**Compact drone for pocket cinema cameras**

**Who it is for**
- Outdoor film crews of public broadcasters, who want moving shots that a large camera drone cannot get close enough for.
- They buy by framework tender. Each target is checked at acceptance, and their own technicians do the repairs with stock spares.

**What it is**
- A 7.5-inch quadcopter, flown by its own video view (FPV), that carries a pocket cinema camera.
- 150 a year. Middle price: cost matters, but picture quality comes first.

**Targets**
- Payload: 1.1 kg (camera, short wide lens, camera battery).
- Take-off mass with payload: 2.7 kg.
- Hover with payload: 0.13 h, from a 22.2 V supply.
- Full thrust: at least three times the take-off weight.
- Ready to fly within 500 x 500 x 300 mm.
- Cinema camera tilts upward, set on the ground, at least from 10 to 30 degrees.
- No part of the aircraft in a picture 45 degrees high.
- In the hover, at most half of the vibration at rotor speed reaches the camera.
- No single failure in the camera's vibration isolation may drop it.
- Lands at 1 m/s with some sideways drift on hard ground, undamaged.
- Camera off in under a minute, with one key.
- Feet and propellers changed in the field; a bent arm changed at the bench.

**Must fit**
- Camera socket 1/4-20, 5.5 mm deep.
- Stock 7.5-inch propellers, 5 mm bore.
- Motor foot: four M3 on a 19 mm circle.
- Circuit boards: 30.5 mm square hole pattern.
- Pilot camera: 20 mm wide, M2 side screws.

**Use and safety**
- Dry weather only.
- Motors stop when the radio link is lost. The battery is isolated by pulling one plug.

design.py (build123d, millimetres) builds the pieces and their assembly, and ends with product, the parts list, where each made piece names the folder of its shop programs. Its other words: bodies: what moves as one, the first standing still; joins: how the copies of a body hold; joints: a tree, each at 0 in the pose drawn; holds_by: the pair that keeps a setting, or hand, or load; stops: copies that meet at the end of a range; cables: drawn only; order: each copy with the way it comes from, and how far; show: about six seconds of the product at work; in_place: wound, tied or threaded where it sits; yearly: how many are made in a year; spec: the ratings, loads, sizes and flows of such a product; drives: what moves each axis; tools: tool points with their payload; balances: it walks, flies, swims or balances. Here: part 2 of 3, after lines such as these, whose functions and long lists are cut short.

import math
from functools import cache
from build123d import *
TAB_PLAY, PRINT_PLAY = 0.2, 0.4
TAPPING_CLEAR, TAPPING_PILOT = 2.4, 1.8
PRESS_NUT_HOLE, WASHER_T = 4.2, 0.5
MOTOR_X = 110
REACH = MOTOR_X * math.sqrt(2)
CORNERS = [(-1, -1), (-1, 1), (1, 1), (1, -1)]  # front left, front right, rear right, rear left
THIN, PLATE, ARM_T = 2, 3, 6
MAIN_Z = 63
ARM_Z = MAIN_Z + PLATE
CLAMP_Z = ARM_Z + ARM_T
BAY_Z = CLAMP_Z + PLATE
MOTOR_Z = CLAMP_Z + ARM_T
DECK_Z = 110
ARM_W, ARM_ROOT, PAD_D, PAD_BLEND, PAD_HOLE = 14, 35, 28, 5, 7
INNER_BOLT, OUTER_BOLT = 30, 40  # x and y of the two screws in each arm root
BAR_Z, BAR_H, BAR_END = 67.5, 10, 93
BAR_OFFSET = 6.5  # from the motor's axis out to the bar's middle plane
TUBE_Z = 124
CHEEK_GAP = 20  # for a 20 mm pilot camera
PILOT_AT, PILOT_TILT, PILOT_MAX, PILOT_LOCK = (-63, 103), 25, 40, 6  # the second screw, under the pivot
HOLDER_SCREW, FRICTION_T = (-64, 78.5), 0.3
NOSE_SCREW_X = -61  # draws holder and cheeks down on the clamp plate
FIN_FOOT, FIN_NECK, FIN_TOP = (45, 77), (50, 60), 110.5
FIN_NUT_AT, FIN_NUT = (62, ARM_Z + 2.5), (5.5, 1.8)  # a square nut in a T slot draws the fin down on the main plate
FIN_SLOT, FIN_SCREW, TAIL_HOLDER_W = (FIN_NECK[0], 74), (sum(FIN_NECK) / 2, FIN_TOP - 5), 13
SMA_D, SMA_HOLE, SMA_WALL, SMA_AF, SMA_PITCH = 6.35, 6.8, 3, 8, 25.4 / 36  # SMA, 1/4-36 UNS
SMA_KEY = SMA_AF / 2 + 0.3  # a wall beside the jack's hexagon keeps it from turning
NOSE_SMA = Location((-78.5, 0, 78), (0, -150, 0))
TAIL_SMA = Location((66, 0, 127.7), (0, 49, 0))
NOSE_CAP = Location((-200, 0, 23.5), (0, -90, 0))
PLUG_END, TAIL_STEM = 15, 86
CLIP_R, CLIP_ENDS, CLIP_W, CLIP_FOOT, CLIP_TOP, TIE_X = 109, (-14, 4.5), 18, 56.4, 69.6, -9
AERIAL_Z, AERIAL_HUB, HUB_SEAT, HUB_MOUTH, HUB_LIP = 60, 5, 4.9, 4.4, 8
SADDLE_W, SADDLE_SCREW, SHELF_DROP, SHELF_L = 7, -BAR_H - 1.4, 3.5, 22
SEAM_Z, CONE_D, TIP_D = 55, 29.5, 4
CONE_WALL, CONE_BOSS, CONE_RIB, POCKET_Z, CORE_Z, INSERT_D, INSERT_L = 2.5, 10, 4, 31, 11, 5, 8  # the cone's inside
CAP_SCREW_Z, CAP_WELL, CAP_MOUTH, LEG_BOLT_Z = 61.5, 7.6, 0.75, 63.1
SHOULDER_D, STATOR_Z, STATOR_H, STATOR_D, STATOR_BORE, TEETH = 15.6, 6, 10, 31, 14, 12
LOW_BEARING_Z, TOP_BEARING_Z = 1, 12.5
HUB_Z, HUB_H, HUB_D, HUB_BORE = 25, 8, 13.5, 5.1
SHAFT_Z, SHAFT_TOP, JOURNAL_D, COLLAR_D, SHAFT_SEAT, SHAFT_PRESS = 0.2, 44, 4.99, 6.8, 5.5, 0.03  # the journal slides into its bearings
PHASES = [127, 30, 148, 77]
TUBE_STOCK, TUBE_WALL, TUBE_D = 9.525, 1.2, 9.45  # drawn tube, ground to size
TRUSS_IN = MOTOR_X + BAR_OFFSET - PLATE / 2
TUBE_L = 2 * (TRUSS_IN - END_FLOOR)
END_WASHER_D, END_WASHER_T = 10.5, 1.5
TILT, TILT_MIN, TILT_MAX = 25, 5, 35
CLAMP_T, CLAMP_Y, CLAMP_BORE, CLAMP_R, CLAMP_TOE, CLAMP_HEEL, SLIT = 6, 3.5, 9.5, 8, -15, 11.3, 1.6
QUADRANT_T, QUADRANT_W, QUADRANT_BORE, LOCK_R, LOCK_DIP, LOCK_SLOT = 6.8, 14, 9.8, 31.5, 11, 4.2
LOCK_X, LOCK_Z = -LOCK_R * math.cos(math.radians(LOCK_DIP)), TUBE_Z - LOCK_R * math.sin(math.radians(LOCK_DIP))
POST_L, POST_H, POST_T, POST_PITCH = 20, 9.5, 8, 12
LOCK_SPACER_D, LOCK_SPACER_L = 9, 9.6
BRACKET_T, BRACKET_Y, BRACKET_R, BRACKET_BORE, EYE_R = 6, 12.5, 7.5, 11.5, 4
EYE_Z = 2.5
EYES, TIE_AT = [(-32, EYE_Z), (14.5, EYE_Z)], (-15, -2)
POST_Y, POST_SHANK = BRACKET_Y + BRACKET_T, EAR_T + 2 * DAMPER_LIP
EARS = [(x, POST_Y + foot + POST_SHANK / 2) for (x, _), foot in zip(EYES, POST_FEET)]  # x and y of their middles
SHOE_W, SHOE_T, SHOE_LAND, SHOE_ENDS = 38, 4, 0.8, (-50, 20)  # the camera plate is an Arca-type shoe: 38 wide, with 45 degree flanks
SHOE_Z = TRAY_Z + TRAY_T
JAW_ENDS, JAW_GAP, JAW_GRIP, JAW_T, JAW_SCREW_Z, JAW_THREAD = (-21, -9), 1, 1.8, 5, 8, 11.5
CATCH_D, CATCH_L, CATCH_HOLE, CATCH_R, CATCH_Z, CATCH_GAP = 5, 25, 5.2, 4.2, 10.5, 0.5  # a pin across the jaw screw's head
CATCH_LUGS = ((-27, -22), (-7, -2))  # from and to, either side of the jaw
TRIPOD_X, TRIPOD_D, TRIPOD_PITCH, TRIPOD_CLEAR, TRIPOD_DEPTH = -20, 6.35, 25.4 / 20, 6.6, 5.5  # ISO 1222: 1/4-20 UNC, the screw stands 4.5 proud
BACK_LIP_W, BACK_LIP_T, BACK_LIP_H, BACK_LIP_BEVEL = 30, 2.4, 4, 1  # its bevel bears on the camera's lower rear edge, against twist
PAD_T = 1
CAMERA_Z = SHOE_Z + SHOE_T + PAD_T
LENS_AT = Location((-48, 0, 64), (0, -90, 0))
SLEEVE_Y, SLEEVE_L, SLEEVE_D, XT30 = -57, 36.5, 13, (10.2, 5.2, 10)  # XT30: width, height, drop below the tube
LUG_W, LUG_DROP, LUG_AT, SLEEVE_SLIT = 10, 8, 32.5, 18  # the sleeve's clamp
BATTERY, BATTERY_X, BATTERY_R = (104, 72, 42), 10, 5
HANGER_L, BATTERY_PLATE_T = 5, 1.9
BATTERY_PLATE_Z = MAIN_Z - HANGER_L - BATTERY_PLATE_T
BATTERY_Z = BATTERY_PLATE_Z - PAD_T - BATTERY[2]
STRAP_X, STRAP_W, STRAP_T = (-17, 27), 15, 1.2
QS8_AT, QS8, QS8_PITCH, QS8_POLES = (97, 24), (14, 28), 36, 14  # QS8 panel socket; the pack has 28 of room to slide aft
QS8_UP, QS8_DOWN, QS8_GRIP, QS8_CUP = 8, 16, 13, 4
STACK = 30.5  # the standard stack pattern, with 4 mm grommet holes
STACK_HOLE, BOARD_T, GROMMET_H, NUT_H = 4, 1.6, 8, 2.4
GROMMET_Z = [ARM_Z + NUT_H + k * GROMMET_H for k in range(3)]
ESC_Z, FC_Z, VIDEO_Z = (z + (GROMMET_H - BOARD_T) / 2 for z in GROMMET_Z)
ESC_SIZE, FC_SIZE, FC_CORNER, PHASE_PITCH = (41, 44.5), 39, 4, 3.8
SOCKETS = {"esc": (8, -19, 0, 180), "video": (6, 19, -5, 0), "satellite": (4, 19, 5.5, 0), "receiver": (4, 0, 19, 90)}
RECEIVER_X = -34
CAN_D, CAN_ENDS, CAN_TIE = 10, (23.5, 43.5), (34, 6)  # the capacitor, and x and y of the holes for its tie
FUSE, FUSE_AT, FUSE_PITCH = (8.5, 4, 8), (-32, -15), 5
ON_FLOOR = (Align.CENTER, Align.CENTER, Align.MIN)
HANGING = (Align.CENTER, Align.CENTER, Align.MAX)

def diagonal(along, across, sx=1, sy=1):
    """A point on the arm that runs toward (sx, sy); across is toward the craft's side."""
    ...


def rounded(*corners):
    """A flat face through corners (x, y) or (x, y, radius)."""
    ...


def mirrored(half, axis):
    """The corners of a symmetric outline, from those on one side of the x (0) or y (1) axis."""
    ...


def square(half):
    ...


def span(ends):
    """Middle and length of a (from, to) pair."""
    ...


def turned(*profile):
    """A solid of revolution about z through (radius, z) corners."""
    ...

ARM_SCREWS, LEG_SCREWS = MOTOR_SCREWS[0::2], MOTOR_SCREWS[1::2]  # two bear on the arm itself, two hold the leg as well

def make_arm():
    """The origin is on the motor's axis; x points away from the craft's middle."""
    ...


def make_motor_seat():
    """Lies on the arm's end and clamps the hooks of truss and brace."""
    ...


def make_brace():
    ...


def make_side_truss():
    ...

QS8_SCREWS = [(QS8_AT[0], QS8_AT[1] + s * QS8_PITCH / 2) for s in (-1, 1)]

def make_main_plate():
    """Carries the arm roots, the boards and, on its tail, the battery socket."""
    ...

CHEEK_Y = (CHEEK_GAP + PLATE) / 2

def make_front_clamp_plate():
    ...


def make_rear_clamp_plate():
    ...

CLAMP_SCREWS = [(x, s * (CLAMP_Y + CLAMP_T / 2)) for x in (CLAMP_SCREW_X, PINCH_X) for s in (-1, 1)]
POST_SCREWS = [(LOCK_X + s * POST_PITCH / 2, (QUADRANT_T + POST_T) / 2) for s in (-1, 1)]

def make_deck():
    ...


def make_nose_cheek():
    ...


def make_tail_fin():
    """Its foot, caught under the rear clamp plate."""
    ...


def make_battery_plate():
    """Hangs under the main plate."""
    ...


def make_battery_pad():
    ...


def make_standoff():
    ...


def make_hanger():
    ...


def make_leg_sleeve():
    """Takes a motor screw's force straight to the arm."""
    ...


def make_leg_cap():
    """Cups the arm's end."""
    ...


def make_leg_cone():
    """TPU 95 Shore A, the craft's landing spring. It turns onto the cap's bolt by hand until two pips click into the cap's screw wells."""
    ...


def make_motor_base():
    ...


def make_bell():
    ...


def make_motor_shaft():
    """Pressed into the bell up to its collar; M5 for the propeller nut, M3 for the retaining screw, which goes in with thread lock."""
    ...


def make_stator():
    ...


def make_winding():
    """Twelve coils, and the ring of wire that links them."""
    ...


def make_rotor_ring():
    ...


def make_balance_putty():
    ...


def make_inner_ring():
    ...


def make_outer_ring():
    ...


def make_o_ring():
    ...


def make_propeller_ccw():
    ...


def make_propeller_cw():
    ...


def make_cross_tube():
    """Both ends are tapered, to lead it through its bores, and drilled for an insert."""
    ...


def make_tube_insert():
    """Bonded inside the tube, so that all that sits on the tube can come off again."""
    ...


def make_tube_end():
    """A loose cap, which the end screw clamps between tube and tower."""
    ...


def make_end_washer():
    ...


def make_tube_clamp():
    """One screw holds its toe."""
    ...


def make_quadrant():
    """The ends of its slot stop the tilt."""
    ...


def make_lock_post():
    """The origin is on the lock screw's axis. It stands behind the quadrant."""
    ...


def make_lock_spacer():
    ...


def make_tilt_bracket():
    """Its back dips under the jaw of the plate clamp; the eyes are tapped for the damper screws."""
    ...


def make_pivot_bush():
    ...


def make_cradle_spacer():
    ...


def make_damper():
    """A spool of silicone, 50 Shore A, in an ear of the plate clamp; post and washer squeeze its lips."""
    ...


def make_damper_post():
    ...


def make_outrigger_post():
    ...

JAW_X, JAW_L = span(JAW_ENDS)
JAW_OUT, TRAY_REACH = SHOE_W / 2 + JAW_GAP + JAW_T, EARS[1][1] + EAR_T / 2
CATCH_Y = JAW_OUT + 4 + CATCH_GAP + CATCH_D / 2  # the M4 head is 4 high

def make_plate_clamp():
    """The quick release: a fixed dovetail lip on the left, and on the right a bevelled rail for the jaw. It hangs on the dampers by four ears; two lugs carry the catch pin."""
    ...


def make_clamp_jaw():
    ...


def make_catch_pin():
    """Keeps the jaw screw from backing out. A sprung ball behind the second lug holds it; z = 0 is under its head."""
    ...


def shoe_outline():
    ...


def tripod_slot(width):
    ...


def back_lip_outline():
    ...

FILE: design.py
def make_camera_plate():
    """Stays on the camera; z = 0 is its underside."""
    half = SHOE_W / 2
    with BuildPart() as plate:
        with BuildSketch():
            add(shoe_outline())
            add(tripod_slot(TRIPOD_CLEAR), mode=Mode.SUBTRACT)
        extrude(amount=SHOE_T)
        with BuildSketch(Plane.YZ):
            add(rounded(*mirrored([(half + SHOE_LAND, 0), (half + SHOE_LAND - SHOE_T, SHOE_T)], 1)))
        extrude(amount=-SHOE_ENDS[0], both=True, mode=Mode.INTERSECT)
        with BuildSketch(Plane.XY.offset(SHOE_T)):
            add(back_lip_outline())
        extrude(amount=BACK_LIP_H)
        chamfer(plate.edges().group_by(Axis.Z)[-1].sort_by(Axis.X)[0], BACK_LIP_BEVEL)
    return plate.part


def make_camera_pad():
    half = SHOE_W / 2 - SHOE_T
    with BuildPart() as pad:
        with BuildSketch():
            add(rounded(*mirrored([(SHOE_ENDS[0] + 8, -half, 3), (SHOE_ENDS[1] - 4, -half, 3)], 0)))
            add(tripod_slot(TRIPOD_CLEAR + 1), mode=Mode.SUBTRACT)
        extrude(amount=PAD_T)
    return pad.part


# ======== Printed holders
def beside(sma, across, along):
    """x and z of a point given in an antenna socket's own frame."""
    p = (sma * Pos(across, 0, along)).position
    return p.X, p.Z


def make_nose_holder():
    foot, rear = BAY_Z, HOLDER_SCREW[0] + 6
    wall = [beside(NOSE_SMA, *p) for p in ((-SMA_KEY, -9), (-SMA_KEY, -SMA_WALL), (6.5, -SMA_WALL), (6.5, 0), (-6, 0))]
    with BuildPart() as holder:
        with BuildSketch(Plane.XZ):
            add(rounded((rear, foot, 1), (rear, wall[0][1], 3), (*wall[0], 1), wall[1], (*wall[2], 1), (*wall[3], 1), (wall[4][0], foot)))
            with Locations(HOLDER_SCREW):
                Circle(TAPPING_PILOT / 2, mode=Mode.SUBTRACT)
        extrude(amount=CHEEK_GAP / 2, both=True)
        with Locations(NOSE_SMA):
            Cylinder(SMA_HOLE / 2, 3 * SMA_WALL, mode=Mode.SUBTRACT)
        with Locations((NOSE_SCREW_X, 0, foot)):
            Cylinder(TAPPING_PILOT / 2, wall[0][1] - foot, align=ON_FLOOR, mode=Mode.SUBTRACT)
    return holder.part


def make_tail_holder():
    """Sits on the fin's top."""
    middle, length = span(FIN_NECK)
    arm = ((-6.5, 0, 1), (8, 0, 2), (10.5, -16, 0), (SMA_KEY, -20, 0), (SMA_KEY, -SMA_WALL, 0), (-6.5, -SMA_WALL, 1))
    with BuildPart() as holder:
        with BuildSketch(Plane.XZ):
            with Locations((middle, FIN_TOP - 3.5)):
                RectangleRounded(length + 4, 11, 1.5)
            add(rounded(*[(*beside(TAIL_SMA, a, b), r) for a, b, r in arm]))
        extrude(amount=TAIL_HOLDER_W / 2, both=True)
        with Locations((middle, -PRINT_PLAY / 2, FIN_TOP)):
            Box(length + PRINT_PLAY, PLATE + PRINT_PLAY, 10, align=HANGING, mode=Mode.SUBTRACT)
        with Locations(Location((FIN_SCREW[0], 0, FIN_SCREW[1]), (-90, 0, 0))):
            Cylinder(TAPPING_PILOT / 2, TAIL_HOLDER_W, align=ON_FLOOR, mode=Mode.SUBTRACT)
            Cylinder(4.8 / 2, TAIL_HOLDER_W, align=HANGING, mode=Mode.SUBTRACT)
        with Locations(TAIL_SMA):
            Cylinder(SMA_HOLE / 2, 3 * SMA_WALL, mode=Mode.SUBTRACT)
    return holder.part


LEAD_D = 2.3  # 18 AWG
LEAD_WAY = (3 * LEAD_D + 1.3, LEAD_D + 0.6)


def make_aerial_clip():
    """A saddle, tied under a front arm. The aerial's soft hub snaps in from below past two short lips, and its lead lies in a slot that the tie shuts."""
    _, length = span(CLIP_ENDS)
    with BuildPart() as clip:
        with BuildSketch(Plane.YZ.offset(CLIP_ENDS[0])):
            add(rounded(*mirrored([(CLIP_W / 2, CLIP_FOOT, 1), (CLIP_W / 2, CLIP_TOP)], 1)))
            with Locations((0, ARM_Z)):
                Rectangle(ARM_W + PRINT_PLAY, ARM_T, align=(Align.CENTER, Align.MIN), mode=Mode.SUBTRACT)
        extrude(amount=length)
        with BuildSketch(Plane.XZ):
            with Locations((0, AERIAL_Z)):
                Circle(HUB_SEAT / 2)
                add(rounded(*mirrored([(HUB_MOUTH / 2 + 0.8, CLIP_FOOT - AERIAL_Z), (HUB_MOUTH / 2, -1.6), (HUB_MOUTH / 2, 0)], 1)))
        extrude(amount=CLIP_W / 2, both=True, mode=Mode.SUBTRACT)
        with Locations(*[(0, s * (CLIP_W + HUB_LIP) / 4, AERIAL_Z) for s in (-1, 1)]):
            Box(AERIAL_HUB + PRINT_PLAY, (CLIP_W - HUB_LIP) / 2, ARM_T, align=HANGING, mode=Mode.SUBTRACT)
        with Locations((0, 0, AERIAL_Z + 1)):
            Box(length, 2, ARM_T, align=(Align.MAX, Align.CENTER, Align.MAX), mode=Mode.SUBTRACT)
    return clip.part


def make_socket_holder():
    """A sleeve with a pocket for the XT30 accessory socket; a screw draws its slit end shut on the cross tube."""
    width, height, drop = XT30
    with BuildPart() as holder:
        Cylinder(SLEEVE_D / 2, SLEEVE_L, align=ON_FLOOR)
        with BuildSketch():
            add(rounded(*mirrored([(SLEEVE_D / 2 + 0.2, 1), (SLEEVE_D / 2 + 0.2, drop + height / 2 + 1.6, 1.5)], 1)))
            with Locations((0, drop)):
                Rectangle(width + 0.3, height + 0.3, mode=Mode.SUBTRACT)
        extrude(amount=17)
        with BuildSketch(Plane.YZ):
            add(rounded((3, LUG_AT - 12), (LUG_DROP + 3, LUG_AT - 3, 2), (LUG_DROP + 3, SLEEVE_L, 1), (3, SLEEVE_L)))
        extrude(amount=LUG_W / 2, both=True)
        Cylinder(TUBE_D / 2 + 0.02, SLEEVE_L, align=ON_FLOOR, mode=Mode.SUBTRACT)
        Cylinder((TUBE_D + PRINT_PLAY) / 2, SLEEVE_L - SLEEVE_SLIT, align=ON_FLOOR, mode=Mode.SUBTRACT)
        with Locations((-1, SLEEVE_D / 2, SLEEVE_L)):
            Box(1.2, SLEEVE_D, SLEEVE_SLIT, align=HANGING, mode=Mode.SUBTRACT)
        with Locations(Location((-1, LUG_DROP, LUG_AT), (0, 90, 0))):
            Cylinder(TAPPING_PILOT / 2, LUG_W, align=ON_FLOOR, mode=Mode.SUBTRACT)
            Cylinder(TAPPING_CLEAR / 2, LUG_W, align=HANGING, mode=Mode.SUBTRACT)
    return holder.part


def make_satellite_holder():
    """Straddles the rear brace, with a shelf ahead of it."""
    inner, outer, low = PLATE / 2 + 0.02, SADDLE_W / 2, SADDLE_SCREW - 3.5
    with BuildPart() as holder:
        with BuildSketch(Plane.XZ):
            add(rounded((inner, 0), (inner, low), (outer, low, 0.5), (outer, THIN, 1), (-outer, THIN, 1), (-outer, -SHELF_DROP), (-SHELF_L, -SHELF_DROP, 0.5),
                        (-SHELF_L, -SHELF_DROP - THIN, 0.5), (-outer - 3, -SHELF_DROP - THIN, 2), (-outer - 3, low, 0.5), (-inner, low), (-inner, 0)))
        extrude(amount=9, both=True)
        with Locations(Location((0, 0, SADDLE_SCREW), (0, -90, 0))):
            Cylinder(TAPPING_PILOT / 2, SADDLE_W, align=ON_FLOOR, mode=Mode.SUBTRACT)
            Cylinder(TAPPING_CLEAR / 2, SADDLE_W, align=HANGING, mode=Mode.SUBTRACT)
    return holder.part


# ======== Boards and electrics
def make_flight_controller():
    with BuildPart() as board:
        with BuildSketch():
            RectangleRounded(FC_SIZE, FC_SIZE, FC_CORNER)
            with Locations(*square(STACK / 2)):
                Circle(STACK_HOLE / 2, mode=Mode.SUBTRACT)
        extrude(amount=BOARD_T)
    return board.part


@cache
def make_socket(ways):
    """JST SH side-entry socket with its keyed plug in it; the origin is under the mouth, which faces x."""
    with BuildPart() as socket:
        Box(4.3, ways + 2, 2.9, align=(Align.MAX, Align.CENTER, Align.MIN))
        with Locations((0, 0, 0.3)):
            Box(2, ways + 1, 2.4, align=(Align.MIN, Align.CENTER, Align.MIN))
    return socket.part


POWER_PAD, AUX_PAD = (17.5, 6), (-18, (-10, -7))
PAD_Z, CAN_Z = ESC_Z + BOARD_T + 0.5, ARM_Z + CAN_D / 2


def make_speed_controller():
    """Four channels: transistors on both faces, motor pads along the sides, battery pads aft, the harness socket ahead."""
    with BuildPart() as esc:
        with BuildSketch():
            RectangleRounded(*ESC_SIZE, 5)
            with Locations(*square(STACK / 2)):
                Circle(STACK_HOLE / 2, mode=Mode.SUBTRACT)
        extrude(amount=BOARD_T)
        with Locations((0, 0, BOARD_T / 2)):
            with GridLocations(6, 24, 4, 2):
                Box(5, 6, BOARD_T + 2)
            with GridLocations(6, 9, 4, 2):
                Box(4, 4, BOARD_T + 1.8)
        with Locations((0, 0, BOARD_T)):
            with GridLocations(PHASE_PITCH, ESC_SIZE[1] - 5, 6, 2):
                Box(2.8, 4.5, 0.5, align=ON_FLOOR)
            with Locations((POWER_PAD[0], POWER_PAD[1]), (POWER_PAD[0], -POWER_PAD[1])):
                Box(5.5, 8.5, 0.5, align=ON_FLOOR)
            with Locations(*[(AUX_PAD[0], y) for y in AUX_PAD[1]]):
                Box(3, 1.8, 0.5, align=ON_FLOOR)
            with Locations(Location((SOCKETS["esc"][1], 0), (0, 0, 180))):
                add(make_socket(8))
    return esc.part


def make_capacitor():
    """Lies on the main plate; its legs are cranked up to the battery pads, and carry no weight."""
    r, (face, end), wire = CAN_D / 2, CAN_ENDS, 0.8
    crank = [(face, CAN_Z - wire / 2), (face - 1.6, CAN_Z - wire / 2), (face - 2.6, PAD_Z), (POWER_PAD[0], PAD_Z)]
    with BuildPart() as can:
        with Locations(Location((face, 0, CAN_Z), (0, 90, 0))):
            add(turned((0, 0), (r, 0, 0.8), (r, 1.8), (r - 0.4, 2.4), (r, 3), (r, end - face, 0.8), (0, end - face)))
        with BuildSketch(Plane.XZ.offset(2.5), Plane.XZ.offset(-2.5)):
            add(rounded(*crank, *[(x + wire * (0 < k < 3) * 0.7, z + wire) for k, (x, z) in enumerate(reversed(crank))]))
        extrude(amount=wire / 2, both=True)
    return can.part


def make_capacitor_tie():
    """Round the can, and through two holes in the main plate."""
    r = CAN_D / 2
    with BuildPart() as tie:
        with BuildSketch(Plane.YZ):
            add(rounded(*mirrored([(r + 1, MAIN_Z - 1, 1), (r + 1, CAN_Z + r + 1, r + 1)], 1)))
            add(rounded(*mirrored([(r, MAIN_Z), (r, CAN_Z + r, r)], 1)), mode=Mode.SUBTRACT)
        extrude(amount=1.1, both=True)
        with Locations((0, -r - 0.6, CAN_Z - 1.5)):
            Box(4.5, 3.5, 4.5, align=(Align.CENTER, Align.MAX, Align.CENTER))
    return tie.part


def make_fuse():
    """A boxed fuse that stands on its head; a limp lead is soldered and sleeved to each of its pins."""
    with BuildPart() as fuse:
        with BuildSketch():
            RectangleRounded(*FUSE[:2], 1)
        extrude(amount=FUSE[2])
        with Locations((FUSE_PITCH / 2, 0, FUSE[2]), (-FUSE_PITCH / 2, 0, FUSE[2])):
            Cylinder(1.4, 2, align=ON_FLOOR)
    return fuse.part


def make_video_unit():
    with BuildPart() as unit:
        with BuildSketch():
            RectangleRounded(38, 38, 3.5)
            with Locations(*square(STACK / 2)):
                Circle(STACK_HOLE / 2, mode=Mode.SUBTRACT)
        extrude(amount=BOARD_T)
        with BuildSketch(Plane.XY.offset(BOARD_T)):
            RectangleRounded(30, 22, 1.5)
            RectangleRounded(22, 37, 1.5)
        extrude(amount=10)
        with Locations((0, 0, BOARD_T + 7)), GridLocations(1, 4, 1, 9):
            Box(32, 2, 3, align=ON_FLOOR, mode=Mode.SUBTRACT)
        with Locations((*SOCKETS["video"][1:3], BOARD_T)):
            add(make_socket(6))
    return unit.part


def make_grommet():
    groove = BOARD_T / 2
    return turned(*[(r, z + GROMMET_H / 2) for r, z in mirrored([(1.5, -GROMMET_H / 2), (2.6, -GROMMET_H / 2), (3.2, -groove - 1), (3.2, -groove), (STACK_HOLE / 2, -groove)], 0)])


def make_receiver():
    with BuildPart() as receiver:
        with BuildSketch():
            RectangleRounded(14, 22, 1)
        extrude(amount=2)
        with Locations((1, 0, 2)):
            Box(9, 14, 2, align=ON_FLOOR)
    return receiver.part


def make_aerial():
    """A T dipole along z."""
    return turned(*mirrored([(0, -76), (1.3, -76, 0.6), (1.3, -66), (0.7, -65), (0.7, -14), (AERIAL_HUB / 2, -10)], 0))


def make_satellite_module():
    with BuildPart() as module:
        with BuildSketch():
            RectangleRounded(18, 18, 1)
        extrude(amount=2.5)
        with BuildSketch(Plane.XY.offset(2.5)):
            RectangleRounded(15, 15, 2)
        extrude(amount=3.5)
    return module.part


def make_pilot_camera():
    with BuildPart() as camera:
        with BuildSketch(Plane.XZ):
            RectangleRounded(18, 19, 2.5)
        extrude(amount=CHEEK_GAP / 2, both=True)
        with Locations(Location((-9, 0, 0), (0, -90, 0))):
            add(turned((0, 0), (6, 0), (6, 3), (7.5, 3), (7.5, 8.5, 0.6), (5.5, 8.5), (5, 8), (2.5, 9), (0, 9.2)))
        with Locations(*[Location((0, s * CHEEK_GAP / 2, z), (s * 90, 0, 0)) for s in (1, -1) for z in (0, -PILOT_LOCK)]):
            Cylinder(1, 4, align=ON_FLOOR, mode=Mode.SUBTRACT)
    return camera.part


def hexagon(across_flats, start, end, bore=0):
    with BuildPart() as part:
        with BuildSketch(Plane.XY.offset(start)):
            RegularPolygon(across_flats / 2, 6, major_radius=False, rotation=30)
            if bore:
                Circle(bore / 2, mode=Mode.SUBTRACT)
        extrude(amount=end - start)
    return part.part


def make_sma_jack():
    with BuildPart() as jack:
        add(turned((0, -SMA_WALL - 6), (1.75, -SMA_WALL - 6), (1.75, -SMA_WALL - 1), (SMA_D / 2, -SMA_WALL - 1), (SMA_D / 2, 8), (0, 8)))
        add(hexagon(SMA_AF, -SMA_WALL - 2, -SMA_WALL))
    return jack.part


def make_sma_nut():
    return hexagon(SMA_AF, 0, 2, SMA_D)


def make_antenna_plug():
    with BuildPart() as plug:
        add(turned((0, 8), (SMA_D / 2, 8), (SMA_D / 2, 3), (3.8, 3), (3.8, 11), (2.5, 11.5), (2.5, PLUG_END), (0, PLUG_END)))
        add(hexagon(SMA_AF, 5.5, 10.5, 7))
    return plug.part


def make_nose_antenna():
    """Semi-rigid coaxial cable, bent forward under the brace."""
    start = NOSE_SMA * Pos(0, 0, PLUG_END)
    with BuildPart() as stem:
        with BuildLine():
            Spline(start.position, (-113, 0, 37), (-148, 0, 27.5), NOSE_CAP.position, tangents=(Plane(start).z_dir, Plane(NOSE_CAP).z_dir))
        with BuildSketch(Plane(start)):
            Circle(1.6)
        sweep()
    return stem.part


def make_tail_antenna():
    with BuildPart() as stem:
        Cylinder(1.2, TAIL_STEM, align=ON_FLOOR)
    return stem.part


def make_antenna_cap():
    with BuildPart() as cap:
        add(turned((0, 0), (3.3, 0), (3.3, 2.5), (9, 3.5, 3), (9, 22, 3.5), (0, 22.5)))
        with PolarLocations(12.5, 8):  # flutes
            Cylinder(4, 23, align=ON_FLOOR, mode=Mode.SUBTRACT)
    return cap.part


def make_accessory_socket():
    width, height, _ = XT30
    with BuildPart() as socket:
        Box(width, height, 14, align=ON_FLOOR)
        with Locations((2.5, 0), (-2.5, 0)):
            Cylinder(1, 6, align=ON_FLOOR, mode=Mode.SUBTRACT)
    return socket.part


def qs8_outline(inset):
    """Keyed by two cut corners."""
    x, y = QS8[0] / 2 - inset, QS8[1] / 2 - inset
    return rounded(*mirrored([(x, -y, 1.4), (x, y - 3, 1), (x - 3, y, 1)], 1))


QS8_PINS = [(0, s * QS8_POLES / 2) for s in (-1, 1)]


def make_battery_socket():
    """z = 0 is the flange's face, against the main plate's underside."""
    with BuildPart() as socket:
        with BuildSketch(Plane.XY.offset(-QS8_DOWN)):
            add(qs8_outline(0))
        extrude(amount=QS8_DOWN + QS8_UP)
        with BuildSketch():
            SlotOverall(QS8_PITCH + 8, QS8[0] + 2, rotation=90)
            with Locations((0, QS8_PITCH / 2), (0, -QS8_PITCH / 2)):
                Circle(2.5 / 2, mode=Mode.SUBTRACT)
        extrude(amount=-4)
        with BuildSketch(Plane.XY.offset(-QS8_DOWN)):
            add(qs8_outline(1))
        extrude(amount=10, mode=Mode.SUBTRACT)
        with Locations(*QS8_PINS):
            Cylinder(4, QS8_UP + QS8_CUP, align=ON_FLOOR)
    return socket.part


def make_battery_plug():
    with BuildPart() as plug:
        with BuildSketch(Plane.XY.offset(-QS8_DOWN)):
            add(qs8_outline(0.98))
        extrude(amount=10)
        with BuildSketch(Plane.XY.offset(-QS8_DOWN)):
            add(qs8_outline(0))
        extrude(amount=-QS8_GRIP)
    return plug.part


def make_battery():
    with BuildPart() as pack:
        Box(*BATTERY, align=ON_FLOOR)
        chamfer(pack.edges().filter_by(Axis.Y).group_by(Axis.X)[-1].sort_by(Axis.Z)[0], 10)
        fillet(pack.edges(), BATTERY_R)
    return pack.part


BALANCE_PLUG = Location((96, -30, 14), (0, 90, 0))


def make_balance_lead():
    start = Vector(BATTERY_X + BATTERY[0] / 2, -27, 27.5)
    with BuildPart() as lead:
        with BuildLine():
            Spline(start, (75, -28, 23), (84, -29, 15.5), BALANCE_PLUG.position, tangents=((1, 0, 0), (1, 0, 0)))
        with BuildSketch(Plane(start, z_dir=(1, 0, 0))):
            Circle(2)
        sweep()
    return lead.part


def make_balance_plug():
    """Seven ways, in a pull tab."""
    with BuildPart() as plug:
        with BuildSketch():
            add(rounded(*mirrored([(-20, -4, 1.5), (4.5, -4, 1)], 0)))
            with Locations((-10, 0)):
                SlotOverall(14, 3.6, mode=Mode.SUBTRACT)
        extrude(amount=3)
    return plug.part


def make_strap():
    """Hook-and-loop webbing round battery and plate, with its buckle on the right side."""
    half, top = BATTERY[1] / 2, BATTERY_PLATE_Z + BATTERY_PLATE_T
    with BuildPart() as strap:
        with BuildSketch(Plane.YZ):
            add(rounded(*mirrored([(half + STRAP_T, BATTERY_Z - STRAP_T, BATTERY_R + STRAP_T), (half + STRAP_T, top + STRAP_T, STRAP_T)], 1)))
            with Locations((half + STRAP_T, BATTERY_Z + BATTERY[2] / 2)):
                Rectangle(2 * STRAP_T, 26)
                with Locations((1, 13)):
                    Circle(2)
            add(rounded(*mirrored([(half, BATTERY_Z, BATTERY_R), (half, top)], 1)), mode=Mode.SUBTRACT)
        extrude(amount=STRAP_W / 2, both=True)
    return strap.part


def make_cable_tie(width, foot):
    """Round the motor leads and an arm, or its saddle of that width and foot."""
    half, leads, top = width / 2, LEAD_WAY[0] / 2, CLAMP_Z + LEAD_WAY[1]
    with BuildPart() as tie:
        with BuildSketch(Plane.YZ):
            add(rounded(*mirrored([(half + 1, foot - 1, 1), (half + 1, CLIP_TOP + 0.4), (ARM_W / 2 + 0.9, CLAMP_Z + 0.5), (leads + 0.4, top + 1, 1)], 1)))
            add(rounded(*mirrored([(half, foot), (half, CLIP_TOP), (ARM_W / 2, CLAMP_Z), (leads, top)], 1)), mode=Mode.SUBTRACT)
        extrude(amount=1.25, both=True)
        with Locations((0, half + 0.5, ARM_Z + 1.3)):
            Box(4.5, 3.5, 4.5, align=(Align.CENTER, Align.MIN, Align.CENTER))
    return tie.part


# ======== Cinema camera, in the cradle's frame
PORT_SIDE = Plane((0, -72, CAMERA_Z), x_dir=(1, 0, 0), z_dir=(0, -math.cos(math.radians(6)), math.sin(math.radians(6))))
PORT_DEPTH = 2.5
XLR_AT, DC_AT, HDMI_AT = (-7, 15), (-8, 31), (-1, 47)
XLR_D, DC_D, HDMI = 11, 8, (6, 15)
THROAT_D, BAYONET_D, SPIGOT, LIP = 46, 40, 4, 1  # how mount, lens and sockets are caught in the body


def lipped(d):
    """The corners of the lip at the inner end of a spigot."""
    return (d / 2 + LIP, -SPIGOT), (d / 2 + LIP, LIP - SPIGOT), (d / 2, LIP - SPIGOT)


def camera_section(front, rear, bottom, top, bevel, radius):
    return rounded((front + bevel / 2, bottom, radius / 2), (rear, bottom, radius), (rear - 2, top, radius), (front + bevel, top, radius), (front, top - 1.5 * bevel, radius), (front, bottom + 1.3 * bevel, radius))


def lens_turret(x, half, shoulder, bottom, top):
    """The eight-sided boss behind the lens."""
    middle = (bottom + top) / 2
    return Plane.YZ.offset(x) * rounded(*mirrored([(shoulder, bottom, 5), (half, middle - 21, 14), (half, middle + 23, 14), (shoulder, top, 5)], 1))

def make_cinema_camera():
    z = CAMERA_Z
    across = lambda y: Plane.XZ.offset(-y)
    with BuildPart() as camera:
        loft([PORT_SIDE * camera_section(-14, 20, 2, 86, 7, 8), PORT_SIDE.offset(-3) * camera_section(-17, 22, 0.5, 88.5, 8, 9),
              across(-44) * camera_section(-24, 21, z, 108, 11, 9), across(50) * camera_section(-24, 21, z, 108, 11, 9),
              across(98) * camera_section(-20, 21, z, 104, 9, 9), across(103) * camera_section(-16, 18, z + 3, 100, 7, 8)], ruled=True)
        loft([lens_turret(-14, 49, 32, z + 0.5, 109), lens_turret(-45.5, 39.5, 18.5, 22.5, 103.5), lens_turret(-48, 36.5, 16, 26.5, 100.5)], ruled=True)
        grip = [(z - 2, -45, 63, 102), (z - 0.5, -50, 60.5, 106), (z + 3, -53, 58.5, 108), (z + 5, -53.2, 58.4, 108.1), (z + 5.5, -52.7, 58.9, 107.6), (z + 6, -53.2, 58.4, 108.1),
                (60, -55, 57.5, 109), (86, -52, 58.5, 108), (99, -37, 64, 100)]  # with the seam of its rubber cover
        loft([Plane.XY.offset(h) * rounded((front, near, 18), (16, near - 6, 4), (16, far, 6), (front, far, 18)) for h, front, near, far in grip], ruled=True)
        with BuildSketch(Plane.XY.offset(z)):  # tripod foot
            add(rounded(*mirrored([(-42, -16, 4), (0, -24, 2)], 0)))
        extrude(amount=8)
        badge = ((-30.5, 0), (-27.5, 2.5), (-16, 3.5))
        loft([Plane.YZ.offset(x) * rounded((-38, 59 - grow, 1), (-38, 80 + grow, 1), (-53 - grow, 79 + grow, 3), (-53 - grow, 60 - grow, 3)) for x, grow in badge], ruled=True)  # badge block
        with Locations((-48, -34.3, 66)):  # lens release
            Box(6, 4.5, 19)
        with Locations(*[Location((-37.5 + 6.3 * k, s * (27 + 0.7 * k), 99.5 + 1.6 * k), (-48 * s, 0, 0)) for k in range(3) for s in (-1, 1)]):  # cooling vents on both shoulders
            Box(4, 11, 8, mode=Mode.SUBTRACT)
        with BuildSketch(Plane.XY.offset(z)):  # air inlet underneath
            with Locations((2, -35)), GridLocations(3.4, 1, 5, 1):
                SlotOverall(16, 1.8, rotation=90)
        extrude(amount=2, mode=Mode.SUBTRACT)
        with Locations(*[Location((-13.5, s * 45, 105.5), (0, -35, 0)) for s in (-1, 1)]), GridLocations(2.4, 2.4, 3, 5):  # microphone grilles
            Cylinder(0.8, 6, mode=Mode.SUBTRACT)
        with Locations(*[LENS_AT * Rot(0, 0, turn) * Pos(36, 0, 0) for turn in (-45, 45)]):  # seams of the turret's top cover
            Box(12, 0.6, 1, mode=Mode.SUBTRACT)
        with Locations(Plane((-21.3, -52.3, 49), z_dir=(-0.95, -0.3, 0))):  # tally lamp
            Cylinder(1.6, 1.6, mode=Mode.SUBTRACT)
        with Locations((-22, 80, 97), (-5, 70, 103), (-5, 80, 102), (-5, 90, 101)):  # record and setting buttons
            Cylinder(3.5, 5.5, align=ON_FLOOR)
        with Locations((21, -5, 62)):  # screen
            Box(4.5, 112, 64, mode=Mode.SUBTRACT)
        with BuildSketch(PORT_SIDE):  # port bay
            add(camera_section(-12.5, 17.5, 4.5, 83.5, 5, 6))
        extrude(amount=-PORT_DEPTH, mode=Mode.SUBTRACT)
        with BuildSketch(PORT_SIDE.offset(-PORT_DEPTH)):  # the flaps' hinge strip
            with Locations((11.5, 44)):
                RectangleRounded(7, 58, 1.5)
        extrude(amount=PORT_DEPTH - 0.5)
        with BuildSketch(PORT_SIDE.offset(-PORT_DEPTH)):  # screw heads, and the ribs between the sockets
            with Locations((3, 72), (3, 13)):
                Circle(1.5)
            with Locations((1, 37), (-2, 6.8)):
                Rectangle(8, 1.2)
        extrude(amount=0.8)
        with BuildSketch(PORT_SIDE.offset(-PORT_DEPTH)):  # headphone, microphone and USB sockets
            with Locations((-1, 63), (-2, 75)):
                Circle(2.2)
            with Locations((3, 30)):
                SlotOverall(9, 3.2, rotation=90)
        extrude(amount=-4, mode=Mode.SUBTRACT)
        with Locations((TRIPOD_X, 0, z)):
            Cylinder(TRIPOD_D / 2, TRIPOD_DEPTH, align=ON_FLOOR, mode=Mode.SUBTRACT)
        with Locations(LENS_AT):
            add(turned((0, 0), (0, -SPIGOT), *lipped(THROAT_D), (THROAT_D / 2, 0)), mode=Mode.SUBTRACT)
        for depth, lip in ((0, 0), (SPIGOT - LIP, LIP)):
            with BuildSketch(PORT_SIDE.offset(-PORT_DEPTH - depth)):
                for at, d in ((XLR_AT, XLR_D), (DC_AT, DC_D)):
                    with Locations(at):
                        Circle(d / 2 + lip)
                with Locations(HDMI_AT):
                    RectangleRounded(HDMI[0] + 2 * lip, HDMI[1] + 2 * lip, 1.5)
            extrude(amount=depth - SPIGOT, mode=Mode.SUBTRACT)
    return camera.part


def make_audio_socket():
    return turned((0, -SPIGOT), *lipped(XLR_D), (XLR_D / 2, 2), (4.5, 2), (4.5, 0.5), (3.3, 0.5), (3.3, 1.5), (0, 1.5))


def make_power_socket():
    return turned((0, -SPIGOT), *lipped(DC_D), (DC_D / 2, 2), (3, 2), (3, 0.5), (0, 0.5))


def make_video_socket():
    with BuildPart() as shell:
        with BuildSketch(Plane.XY.offset(-SPIGOT)):
            RectangleRounded(*HDMI, 1.5)
            RectangleRounded(4.6, 13.6, 0.8, mode=Mode.SUBTRACT)
        extrude(amount=SPIGOT + 1.5)
        with BuildSketch(Plane.XY.offset(-SPIGOT)):
            RectangleRounded(HDMI[0] + 2 * LIP, HDMI[1] + 2 * LIP, 1.5)
        extrude(amount=LIP)
    return shell.part


def make_lens_mount():
    return turned(*reversed(lipped(BAYONET_D)), *lipped(THROAT_D), (THROAT_D / 2, 0), (30.5, 0), (30.5, 3.5), (29.5, 5), (BAYONET_D / 2, 5))


def make_lens():
    """Aperture ring, focus ring and petal hood; z runs forward from the camera's flange."""
    hood, rim, front = 27.3, 47.5, 65
    with BuildPart() as petals:
        Cylinder(hood + 3, 2 * rim)
        with BuildSketch(Plane.YZ):  # above and below
            add(rounded(*mirrored([(20, rim - 1), (11, front, 13)], 1)))
        extrude(amount=hood + 2, both=True)
        with BuildSketch(Plane.XZ):  # left and right
            add(rounded(*mirrored([(19, rim - 1), (9, rim + 6, 18)], 1)))
        extrude(amount=hood + 2, both=True)
    with BuildPart() as lens:
        add(turned((0, -SPIGOT), *lipped(BAYONET_D), (BAYONET_D / 2, 5), (27, 5), (27, 11), (26.2, 11), (26.2, 12), (27.3, 12), (27.3, 17), (26.2, 17), (26.2, 18), (27, 18), (27, 32), (25.5, 33.5),
                   (25.5, 38), (hood - 0.5, 39), (hood - 0.5, 42), (hood + 0.3, 42), (hood + 0.3, 43.5), (hood, 43.5), (hood + 0.6, front + 1), (hood - 0.7, front + 1),
                   (hood - 1.5, 47), (23.5, 47), (23.5, 45), (21.5, 45), (13, 43.5), (11.5, 42), (11.5, 39), (0, 39)))
        add(petals.part, mode=Mode.INTERSECT)
        with Locations((0, 0, 25)), PolarLocations(27, 60):  # ribs of the focus ring
            Box(0.6, 1, 11, mode=Mode.SUBTRACT)
    return lens.part


def make_lens_glass():
    with BuildPart() as glass:
        with BuildSketch(Plane.XZ):
            with BuildLine():
                Polyline((0, 46), (0, 39), (11.5, 39), (11.5, 42))
                RadiusArc((11.5, 42), (0, 46), -18.5)
            make_face()
        revolve(axis=Axis.Z)
    return glass.part


# ======== Standard fasteners
@cache
def make_screw(kind, d, length):
    """The origin is under the head; the shank points to -z."""
    head, height, key = {("button", 2.5): (4.7, 1.4, 1.5), ("button", 3): (5.7, 1.65, 2), ("button", 4): (7.6, 2.2, 2.5), ("cap", 2): (3.8, 2, 1.5),
                         ("cap", 3): (5.5, 3, 2.5), ("cap", 4): (7, 4, 3), ("pan", 2.2): (4.2, 1.8, 1.3), ("pan", TRIPOD_D): (12, 3, 4)}[kind, d]
    r = head / 2
    crown = [(r, 0.25), (0.85 * r, 0.55 * height), (0.45 * r, height)] if kind == "button" else [(r, height, 0.15 * height)]
    with BuildPart() as screw:
        add(turned((0, -length), (0.38 * d, -length), (d / 2, 0.12 * d - length), (d / 2, 0), (r, 0), *crown, (0, height)))
        add(hexagon(key, 0.4 * height, height), mode=Mode.SUBTRACT)
    return screw.part


def make_hex_bolt():
    with BuildPart() as bolt:
        Cylinder(2, 16, align=HANGING)
        with BuildSketch():
            RegularPolygon(3.5, 6, major_radius=False)
        extrude(amount=2.8)
    return bolt.part


@cache
def make_nut(d, across_flats, height, collar=0):
    """collar: the height of a nylon insert's cup above the hexagon."""
    with BuildPart() as nut:
        add(hexagon(across_flats, 0, height, d))
        if collar:
            add(turned((d / 2, height), (0.47 * across_flats, height), (0.47 * across_flats, height + collar, 0.6), (d / 2, height + collar)))
    return nut.part


def make_washer(bore, outside, thickness):
    return turned((bore / 2, 0), (outside / 2, 0), (outside / 2, thickness), (bore / 2, thickness))


def make_press_nut():
    return turned((1.5, -0.9), (PRESS_NUT_HOLE / 2, -0.9), (PRESS_NUT_HOLE / 2, 0), (3.15, 0), (3.15, 1.5), (1.5, 1.5))


def make_insert():
    return turned((2, -INSERT_L), (INSERT_D / 2, -INSERT_L), (INSERT_D / 2, 0), (2, 0))


def make_square_nut():
    with BuildPart() as nut:
        Box(FIN_NUT[0], FIN_NUT[0], FIN_NUT[1], align=ON_FLOOR)
        Cylinder(3 / 2, FIN_NUT[1], align=ON_FLOOR, mode=Mode.SUBTRACT)
    return nut.part


def make_flange_nut():
    """M5, with a nylon insert."""
    with BuildPart() as nut:
        add(make_nut(5, 8, 5, 2))
        add(turned((2.5, 0), (5.9, 0), (5.9, 1), (3.9, 1.8), (2.5, 1.8)))
    return nut.part


# ======== Places
ARMS = [Location((sx * MOTOR_X, sy * MOTOR_X, 0), (0, 0, math.degrees(math.atan2(sy, sx)))) for sx, sy in CORNERS]
MOTORS = [arm * Pos(0, 0, MOTOR_Z) for arm in ARMS]
ROTORS = [Location((sx * MOTOR_X, sy * MOTOR_X, MOTOR_Z), (0, 0, phase)) for (sx, sy), phase in zip(CORNERS, PHASES)]
CLIPS = [arm * Pos(CLIP_R - REACH, 0, 0) for arm in ARMS]
PIVOT = Pos(0, 0, TUBE_Z)
CRADLE = PIVOT * Rot(0, TILT, 0)
PILOT = Location((PILOT_AT[0], 0, PILOT_AT[1]), (0, PILOT_TILT, 0))
PORTS = CRADLE * Location(PORT_SIDE.offset(-PORT_DEPTH))
SIDES = (-1, 1)
FLIP = Rot(180, 0, 0)
BAR_Y = MOTOR_X + BAR_OFFSET
EAR_PLACES = [(x, s, y) for s in SIDES for x, y in EARS]


def on_edge(y, thickness, x=0, z=0):
    """Stands a flat piece up, with its middle plane at y."""
    return Location((x, y + thickness / 2, z), (90, 0, 0))


def outward(x, y, z):
    """A place whose z points away from the craft's middle plane."""
    return Location((x, y, z), (-math.copysign(90, y), 0, 0))


PILOT_SCREWS = [PILOT * outward(0, s * (CHEEK_GAP / 2 + PLATE), z) for s in SIDES for z in (0, -PILOT_LOCK)]
END_WASHERS = [*(outward(0, s * (TRUSS_IN + PLATE), TUBE_Z) for s in SIDES), *(CRADLE * outward(x, s * (y + POST_SHANK / 2), EYE_Z) for x, s, y in EAR_PLACES)]


def socket_place(name):
    _, x, y, heading = SOCKETS[name]
    return Location((x, y, FC_Z + BOARD_T), (0, 0, heading))


if __name__ == "__main__":
    arm, seat, truss, brace, cheek = make_arm(), make_motor_seat(), make_side_truss(), make_brace(), make_nose_cheek()
    standoff, hanger, cap, cone, bolt, insert = make_standoff(), make_hanger(), make_leg_cap(), make_leg_cone(), make_hex_bolt(), make_insert()
    base, stator, winding, ring, bell, shaft = make_motor_base(), make_stator(), make_winding(), make_rotor_ring(), make_bell(), make_motor_shaft()
    inner, outer, o_ring, washer, press_nut = make_inner_ring(), make_outer_ring(), make_o_ring(), make_washer(3.2, 7, WASHER_T), make_press_nut()
    cw, ccw, tube_end, end_washer, clamp = make_propeller_cw(), make_propeller_ccw(), make_tube_end(), make_end_washer(), make_tube_clamp()
    bracket, bush, cradle_spacer, damper, damper_post = make_tilt_bracket(), make_pivot_bush(), make_cradle_spacer(), make_damper(), make_damper_post()
    grommet, clip, aerial, tie, strap = make_grommet(), make_aerial_clip(), make_aerial(), make_cable_tie(ARM_W, ARM_Z), make_strap()
    jack, sma_nut, plug, antenna_cap = make_sma_jack(), make_sma_nut(), make_antenna_plug(), make_antenna_cap()
    outrigger_post = make_outrigger_post()
    locknut, flange_nut, leg_sleeve, putty, tube_insert = make_nut(3, 5.5, NUT_H, 1.6), make_flange_nut(), make_leg_sleeve(), make_balance_putty(), make_tube_insert()
    assembly = Compound(children=[
        Pos(0, 0, MAIN_Z) * make_main_plate(),  # Main plate-1
        *[place * Pos(0, 0, ARM_Z) * arm for place in ARMS],  # Arm
        Pos(0, 0, CLAMP_Z) * make_front_clamp_plate(),  # Front clamp plate-1
        Pos(0, 0, CLAMP_Z) * make_rear_clamp_plate(),  # Rear clamp plate-1
        *[Pos(x, y, BAY_Z) * press_nut for x, y in square(OUTER_BOLT)],  # Press nut
        *[Pos(x, y, BAY_Z) * standoff for x, y in square(INNER_BOLT)],  # Standoff
        *[Pos(x, y, MAIN_Z) * FLIP * make_screw("button", 3, 16) for x, y in square(INNER_BOLT)],  # Inner arm screw
        *[Pos(x, y, BATTERY_PLATE_Z) * FLIP * make_screw("button", 3, 22) for x, y in square(OUTER_BOLT)],  # Outer arm screw
        *[Pos(x, y, MAIN_Z - HANGER_L) * hanger for x, y in square(OUTER_BOLT)],  # Hanger
        Pos(0, 0, BATTERY_PLATE_Z) * make_battery_plate(),  # Battery plate-1
        Pos(0, 0, BATTERY_PLATE_Z - PAD_T) * make_battery_pad(),  # Battery pad-1
        on_edge(0, PLATE) * make_tail_fin(),  # Tail fin-1
        Pos(FIN_NUT_AT[0], 0, FIN_NUT_AT[1]) * make_square_nut(),  # Fin nut-1
        Pos(FIN_NUT_AT[0], 0, MAIN_Z) * FLIP * make_screw("button", 3, 8),  # Fin foot screw-1
        *[on_edge(s * BAR_Y, PLATE) * truss for s in SIDES],  # Side truss
        *[Rot(0, 0, -90) * on_edge(s * BAR_Y, PLATE) * brace for s in SIDES],  # Brace
        *[place * Pos(0, 0, CLAMP_Z) * seat for place in ARMS],  # Motor seat
        *[place * cap for place in ARMS],  # Leg cap
        *[place * cone for place in ARMS],  # Leg cone
        *[place * Pos(0, 0, LEG_BOLT_Z) * bolt for place in ARMS],  # Leg bolt
        *[place * Pos(0, 0, SEAM_Z) * insert for place in ARMS],  # Leg insert
        *[place * Pos(x, y, ARM_Z) * FLIP * washer for place in ARMS for x, y in ARM_SCREWS],  # Motor washer
        *[place * Pos(x, y, 0) * leg_sleeve for place in ARMS for x, y in LEG_SCREWS],  # Leg sleeve
        *[place * Pos(x, y, ARM_Z - WASHER_T) * FLIP * make_screw("cap", 3, 16) for place in ARMS for x, y in ARM_SCREWS],  # Motor screw
        *[place * Pos(x, y, CAP_SCREW_Z) * FLIP * make_screw("cap", 3, 20) for place in ARMS for x, y in LEG_SCREWS],  # Leg screw
        *[place * base for place in MOTORS],  # Motor base
        *[place * Pos(0, 0, STATOR_Z) * stator for place in MOTORS],  # Stator
        *[place * Pos(0, 0, STATOR_Z) * winding for place in MOTORS],  # Winding
        *[place * Pos(0, 0, z) * outer for place in MOTORS for z in (LOW_BEARING_Z, TOP_BEARING_Z)],  # Bearing outer ring
        *[place * Pos(0, 0, z) * inner for place in ROTORS for z in (LOW_BEARING_Z, TOP_BEARING_Z)],  # Bearing inner ring
        *[place * ring for place in ROTORS],  # Rotor ring
        *[place * putty for place in ROTORS],  # Balance putty
        *[place * bell for place in ROTORS],  # Bell
        *[place * shaft for place in ROTORS],  # Motor shaft
        *[place * Pos(0, 0, (SHAFT_Z + LOW_BEARING_Z) / 2) * o_ring for place in ROTORS],  # Shaft O-ring
        *[place * Pos(0, 0, SHAFT_Z) * FLIP * washer for place in ROTORS],  # Shaft washer
        *[place * Pos(0, 0, SHAFT_Z - WASHER_T) * FLIP * make_screw("button", 3, 6) for place in ROTORS],  # Shaft screw
        *[place * Pos(0, 0, HUB_Z) * cw for place in ROTORS[0::2]],  # Propeller CW
        *[place * Pos(0, 0, HUB_Z) * ccw for place in ROTORS[1::2]],  # Propeller CCW
        *[place * Pos(0, 0, HUB_Z + HUB_H) * flange_nut for place in ROTORS],  # Propeller nut
        *[Pos(x, y, MAIN_Z) * FLIP * make_screw("button", 3, 35) for x, y in square(STACK / 2)],  # Stack screw
        *[Pos(x, y, ARM_Z) * make_nut(3, 5.5, NUT_H) for x, y in square(STACK / 2)],  # Stack nut
        *[Pos(x, y, z) * grommet for z in GROMMET_Z for x, y in square(STACK / 2)],  # Grommet
        *[Pos(x, y, GROMMET_Z[-1] + GROMMET_H) * locknut for x, y in square(STACK / 2)],  # Stack locknut
        Pos(0, 0, ESC_Z) * make_speed_controller(),  # Speed controller-1
        Pos() * make_capacitor(),  # Capacitor-1
        Pos(CAN_TIE[0], 0, 0) * make_capacitor_tie(),  # Capacitor tie-1
        Pos(*FUSE_AT, ARM_Z) * make_fuse(),  # Accessory fuse-1
        Pos(0, 0, FC_Z) * make_flight_controller(),  # Flight controller-1
        socket_place("esc") * make_socket(8),  # Harness socket-1
        socket_place("video") * make_socket(6),  # Video unit socket-1
        *[socket_place(name) * make_socket(4) for name in ("satellite", "receiver")],  # Serial socket
        Pos(0, 0, VIDEO_Z) * make_video_unit(),  # Video unit-1
        Pos(RECEIVER_X, 0, ARM_Z) * make_receiver(),  # Receiver-1
        *[place * clip for place in CLIPS[:2]],  # Aerial clip
        *[place * Location((0, 0, AERIAL_Z), (90, 0, 0)) * aerial for place in CLIPS[:2]],  # Aerial
        *[place * Pos(TIE_X, 0, 0) * make_cable_tie(CLIP_W, CLIP_FOOT) for place in CLIPS[:2]],  # Clip tie
        *[place * Pos(TIE_X, 0, 0) * tie for place in CLIPS[2:]],  # Cable tie
        Pos(BAR_Y, 0, BAR_Z + BAR_H) * make_satellite_holder(),  # Satellite holder-1
        Location((BAR_Y + SADDLE_W / 2, 0, BAR_Z + BAR_H + SADDLE_SCREW), (0, 90, 0)) * make_screw("pan", 2.2, 9.5),  # Saddle screw-1
        Pos(BAR_Y - SHELF_L + 9, 0, BAR_Z + BAR_H - SHELF_DROP) * make_satellite_module(),  # Satellite module-1
        *[on_edge(s * CHEEK_Y, PLATE) * cheek for s in SIDES],  # Nose cheek
        PILOT * make_pilot_camera(),  # Pilot camera-1
        *[place * make_washer(2.2, 5, FRICTION_T) for place in PILOT_SCREWS],  # Friction washer
        *[place * Pos(0, 0, FRICTION_T) * make_screw("cap", 2, 6) for place in PILOT_SCREWS],  # Pilot camera screw
        Pos() * make_nose_holder(),  # Nose holder-1
        *[outward(HOLDER_SCREW[0], s * (CHEEK_GAP / 2 + PLATE), HOLDER_SCREW[1]) * make_screw("pan", 2.2, 9.5) for s in SIDES],  # Holder screw
        Pos(NOSE_SCREW_X, 0, CLAMP_Z) * FLIP * make_screw("pan", 2.2, 9.5),  # Nose screw-1
        Pos() * make_tail_holder(),  # Tail holder-1
        outward(FIN_SCREW[0], -PLATE / 2, FIN_SCREW[1]) * make_screw("pan", 2.2, 8),  # Fin screw-1
        *[place * jack for place in (NOSE_SMA, TAIL_SMA)],  # Antenna jack
        *[place * sma_nut for place in (NOSE_SMA, TAIL_SMA)],  # Jack nut
        *[place * plug for place in (NOSE_SMA, TAIL_SMA)],  # Antenna plug
        Pos() * make_nose_antenna(),  # Nose antenna-1
        TAIL_SMA * Pos(0, 0, PLUG_END) * make_tail_antenna(),  # Tail antenna-1
        *[place * antenna_cap for place in (NOSE_CAP, TAIL_SMA * Pos(0, 0, PLUG_END + TAIL_STEM))],  # Antenna cap
        Pos(0, 0, DECK_Z) * make_deck(),  # Deck-1
        *[Pos(x, y, DECK_Z + PLATE) * make_screw("button", 3, 8) for x, y in square(INNER_BOLT)],  # Deck screw
        *[PIVOT * on_edge(s * (CLAMP_Y + CLAMP_T / 2), CLAMP_T) * clamp for s in SIDES],  # Tube clamp
        *[Pos(x, y, DECK_Z) * FLIP * make_screw("button", 3, 8) for x, y in CLAMP_SCREWS[:2] + POST_SCREWS],  # Foot screw
        *[Pos(x, y, DECK_Z) * FLIP * make_screw("button", 3, 20) for x, y in CLAMP_SCREWS[2:]],  # Pinch screw
        on_edge((QUADRANT_T + POST_T) / 2, POST_T, LOCK_X, LOCK_Z) * make_lock_post(),  # Lock post-1
        outward(LOCK_X, -QUADRANT_T / 2, LOCK_Z) * make_lock_spacer(),  # Lock spacer-1
        outward(LOCK_X, -QUADRANT_T / 2 - LOCK_SPACER_L, LOCK_Z) * make_washer(4.3, 9, 0.8),  # Lock washer-1
        outward(LOCK_X, -QUADRANT_T / 2 - LOCK_SPACER_L - 0.8, LOCK_Z) * make_screw("cap", 4, 25),  # Lock screw-1
        PIVOT * Rot(90, 0, 0) * make_cross_tube(),  # Cross tube-1
        *[outward(0, s * TUBE_L / 2, TUBE_Z) * FLIP * tube_insert for s in SIDES],  # Tube insert
        *[outward(0, s * TRUSS_IN, TUBE_Z) * FLIP * tube_end for s in SIDES],  # Tube end
        *[place * end_washer for place in END_WASHERS],  # End washer
        *[outward(0, s * (TRUSS_IN + PLATE + END_WASHER_T), TUBE_Z) * make_screw("button", 3, 16) for s in SIDES],  # End screw
        Location((0, SLEEVE_Y, TUBE_Z), (-90, 0, 0)) * make_socket_holder(),  # Socket holder-1
        Location((-LUG_W / 2, SLEEVE_Y + LUG_AT, TUBE_Z - LUG_DROP), (0, -90, 0)) * make_screw("pan", 2.2, 9.5),  # Sleeve screw-1
        Location((0, SLEEVE_Y - 1, TUBE_Z - XT30[2]), (-90, 0, 0)) * make_accessory_socket(),  # Accessory socket-1
        CRADLE * on_edge(0, QUADRANT_T) * make_quadrant(),  # Quadrant-1
        *[CRADLE * on_edge(s * (BRACKET_Y + BRACKET_T / 2), BRACKET_T) * bracket for s in SIDES],  # Tilt bracket
        *[CRADLE * outward(0, s * BRACKET_Y, 0) * bush for s in SIDES],  # Pivot bush
        *[CRADLE * outward(TIE_AT[0], s * QUADRANT_T / 2, TIE_AT[1]) * cradle_spacer for s in SIDES],  # Cradle spacer
        CRADLE * outward(TIE_AT[0], -BRACKET_Y - BRACKET_T, TIE_AT[1]) * make_screw("cap", 3, 40),  # Cross bolt-1
        CRADLE * outward(TIE_AT[0], BRACKET_Y + BRACKET_T, TIE_AT[1]) * make_nut(3, 5.5, NUT_H),  # Cross nut-1
        *[CRADLE * outward(x, s * y, EYE_Z) * damper for x, s, y in EAR_PLACES],  # Damper
        *[CRADLE * outward(EARS[0][0], s * POST_Y, EYE_Z) * damper_post for s in SIDES],  # Damper post
        *[CRADLE * outward(EARS[1][0], s * POST_Y, EYE_Z) * outrigger_post for s in SIDES],  # Outrigger post
        *[place * Pos(0, 0, END_WASHER_T) * make_screw("button", 3, 16) for place in END_WASHERS[2::2]],  # Damper screw
        *[place * Pos(0, 0, END_WASHER_T) * make_screw("button", 3, 30) for place in END_WASHERS[3::2]],  # Outrigger screw
        CRADLE * make_plate_clamp(),  # Plate clamp-1
        CRADLE * Location(Plane.YZ.offset(JAW_ENDS[0])) * make_clamp_jaw(),  # Clamp jaw-1
        CRADLE * outward(JAW_X, JAW_OUT, JAW_SCREW_Z) * make_screw("cap", 4, 16),  # Jaw screw-1
        CRADLE * Location((CATCH_LUGS[0][0], CATCH_Y, CATCH_Z), (0, 90, 0)) * make_catch_pin(),  # Catch pin-1
        CRADLE * Pos(0, 0, SHOE_Z) * make_camera_plate(),  # Camera plate-1
        CRADLE * Pos(0, 0, SHOE_Z + SHOE_T) * make_camera_pad(),  # Camera pad-1
        CRADLE * Pos(TRIPOD_X, 0, SHOE_Z) * FLIP * make_screw("pan", TRIPOD_D, 9.5),  # Camera screw-1
        CRADLE * make_cinema_camera(),  # Cinema camera-1
        PORTS * Pos(*XLR_AT) * make_audio_socket(),  # Camera audio socket-1
        PORTS * Pos(*DC_AT) * make_power_socket(),  # Camera power socket-1
        PORTS * Pos(*HDMI_AT) * make_video_socket(),  # Camera video socket-1
        CRADLE * LENS_AT * make_lens_mount(),  # Lens mount-1
        CRADLE * LENS_AT * make_lens(),  # Lens-1
        CRADLE * LENS_AT * make_lens_glass(),  # Lens glass-1
        Pos(*QS8_AT, MAIN_Z) * make_battery_socket(),  # Battery socket-1
        *[Pos(x, y, ARM_Z) * make_screw("button", 2.5, 6) for x, y in QS8_SCREWS],  # Socket screw
        Pos(*QS8_AT, MAIN_Z) * make_battery_plug(),  # Battery plug-1
        Pos(BATTERY_X, 0, BATTERY_Z) * make_battery(),  # Battery-1
        Pos() * make_balance_lead(),  # Balance lead-1
        BALANCE_PLUG * make_balance_plug(),  # Balance plug-1
        *[Pos(x, 0, 0) * strap for x in STRAP_X],  # Strap
    ])

# ======== The product
FRAME_BLACK, BLACK, STEEL, LEG_GREY, MOTOR_GREY = "#33322f anodised aluminium", "#1d1e20 plastic", "stainless steel", "#93a3aa plastic", "#5c5854 anodised aluminium"
ANODISED, PROP_GREY = "#25282c anodised aluminium", "#7f8b94 plastic"
UP, DOWN, LEFT, RIGHT = [0, 0, 1], [0, 0, -1], [0, -1, 0], [0, 1, 0]
ROTOR_NAMES = ["front left rotor", "front right rotor", "rear right rotor", "rear left rotor"]
PROPELLERS = ["Propeller CW-1", "Propeller CCW-1", "Propeller CW-2", "Propeller CCW-2"]
FOUR, EIGHT = range(1, 5), range(1, 9)
CAMERA = "pocket cinema camera 4K with 12 mm lens, hood and its own battery"  # body and lens are sold apart
ANTENNA, PACK = "video antenna 5.8 GHz, SMA, 150 mm", "lithium polymer pack 6S 22.2 V 4500 mAh 60C with balance lead"
STATOR = "wound stator 3110, 12 teeth, 1250 rpm/V, 22.2 V, 50 A peak"


def copies(name, *numbers):
    return [f"{name}-{n}" for n in numbers]


def made(names, material, finish):
    return {name: {"folder": name.lower().replace(" ", "_"), "material": material, "finish": finish} for name in names}


def bought(name, finish, material, grams, *threads):
    return {"bought": name, "finish": finish, "material": material, "grams": grams, **({"threads": list(threads)} if threads else {})}


def thread(male, d, pitch, start, end):
    return {"male": male, "d": d, "pitch": pitch, "from": start, "to": end}


def put(names, way, travel=30):
    return {"put": [names] if isinstance(names, str) else names, "from": way, "travel": travel}


def group(name, *steps):
    return {"group": name, "steps": list(steps)}


def first(*names):
    return {"put": list(names)}


def way(place):
    return [round(v, 4) for v in Plane(place).z_dir]


def back(direction):
    return [-v for v in direction]


def lead(d, finish, *points, start=None, end=None):
    """A cable on the frame through points, leaving along start and arriving along end."""
    p = [Vector(*q) for q in points]
    chords = [(b - a).normalized() for a, b in zip(p, p[1:])]
    ways = [Vector(*start) if start else chords[0], *(a + b for a, b in zip(chords, chords[1:])), Vector(*end) if end else chords[-1]]
    return {"d": d, "finish": finish, "through": [["frame", list(q), list(w.normalized())] for q, w in zip(p, ways)]}


def harness(colours, rows, *points, **ends):
    """One core of each colour at the plugs' 1 mm pitch; rows: the way that the row of cores lies at each point."""
    middle = (len(colours) - 1) / 2
    return [lead(0.9, f"{colour} plastic", *(tuple(Vector(*p) + Vector(*row) * (k - middle)) for p, row in zip(points, rows)), **ends) for k, colour in enumerate(colours)]


def motor_lead(sx, sy, k):
    """Phase k (-1, 0, 1), from its pad round the standoff, along the arm and in under the bell."""
    pad, lying = (1.5 - k) * PHASE_PITCH, CLAMP_Z + LEAD_D / 2 + 0.2
    on_arm = lambda along, z, across=0, pitch=LEAD_D + 0.1: (*diagonal(along, across + k * pitch, sx, sy), z)
    return lead(LEAD_D, "black rubber", (sx * pad, sy * (ESC_SIZE[1] / 2 - 2), ESC_Z + BOARD_T + 1.6), on_arm(36, 78, 17.5, 2.8), on_arm(56, 78, 10.5),
                on_arm(82, lying + 0.6, 0.8), *[on_arm(CLIP_R + along, lying) for along in (-16, -9, 3, 8)], on_arm(REACH - 27, MOTOR_Z + 0.4), on_arm(REACH - 17, MOTOR_Z + 2.5),
                on_arm(REACH - 13, MOTOR_Z + 3.5), start=(0, sy, 0.15))

def aerial_lead(sy):
    return lead(1.1, "black rubber", (RECEIVER_X - 7, sy * 6, ARM_Z + 1.2), (-52, sy * 14, 67.5), (-58, sy * 38, 63), (*diagonal(CLIP_R - 18, 0, -1, sy), AERIAL_Z),
                (*diagonal(CLIP_R - 8, 0, -1, sy), AERIAL_Z), (*diagonal(CLIP_R - AERIAL_HUB / 2, 0, -1, sy), AERIAL_Z), start=(-1, 0, 0))


def motor_steps(n):
    low, top = 2 * n - 1, 2 * n
    return [group(f"bell {n}", first(f"Bell-{n}"), put(f"Motor shaft-{n}", DOWN), put(f"Rotor ring-{n}", DOWN), put(f"Balance putty-{n}", DOWN)),
            group(f"motor {n}", first(f"Motor base-{n}"), put([f"Bearing outer ring-{low}", f"Bearing inner ring-{low}"], DOWN),
                  put([f"Bearing outer ring-{top}", f"Bearing inner ring-{top}"], UP), put([f"Stator-{n}", f"Winding-{n}"], UP), put(f"@bell {n}", UP),
                  put(f"Shaft O-ring-{n}", DOWN), put(f"Shaft washer-{n}", DOWN), put(f"Shaft screw-{n}", DOWN)),
            group(f"cap {n}", first(f"Leg cap-{n}"), put(f"Leg bolt-{n}", UP)),
            group(f"cone {n}", first(f"Leg cone-{n}"), put(f"Leg insert-{n}", UP))]
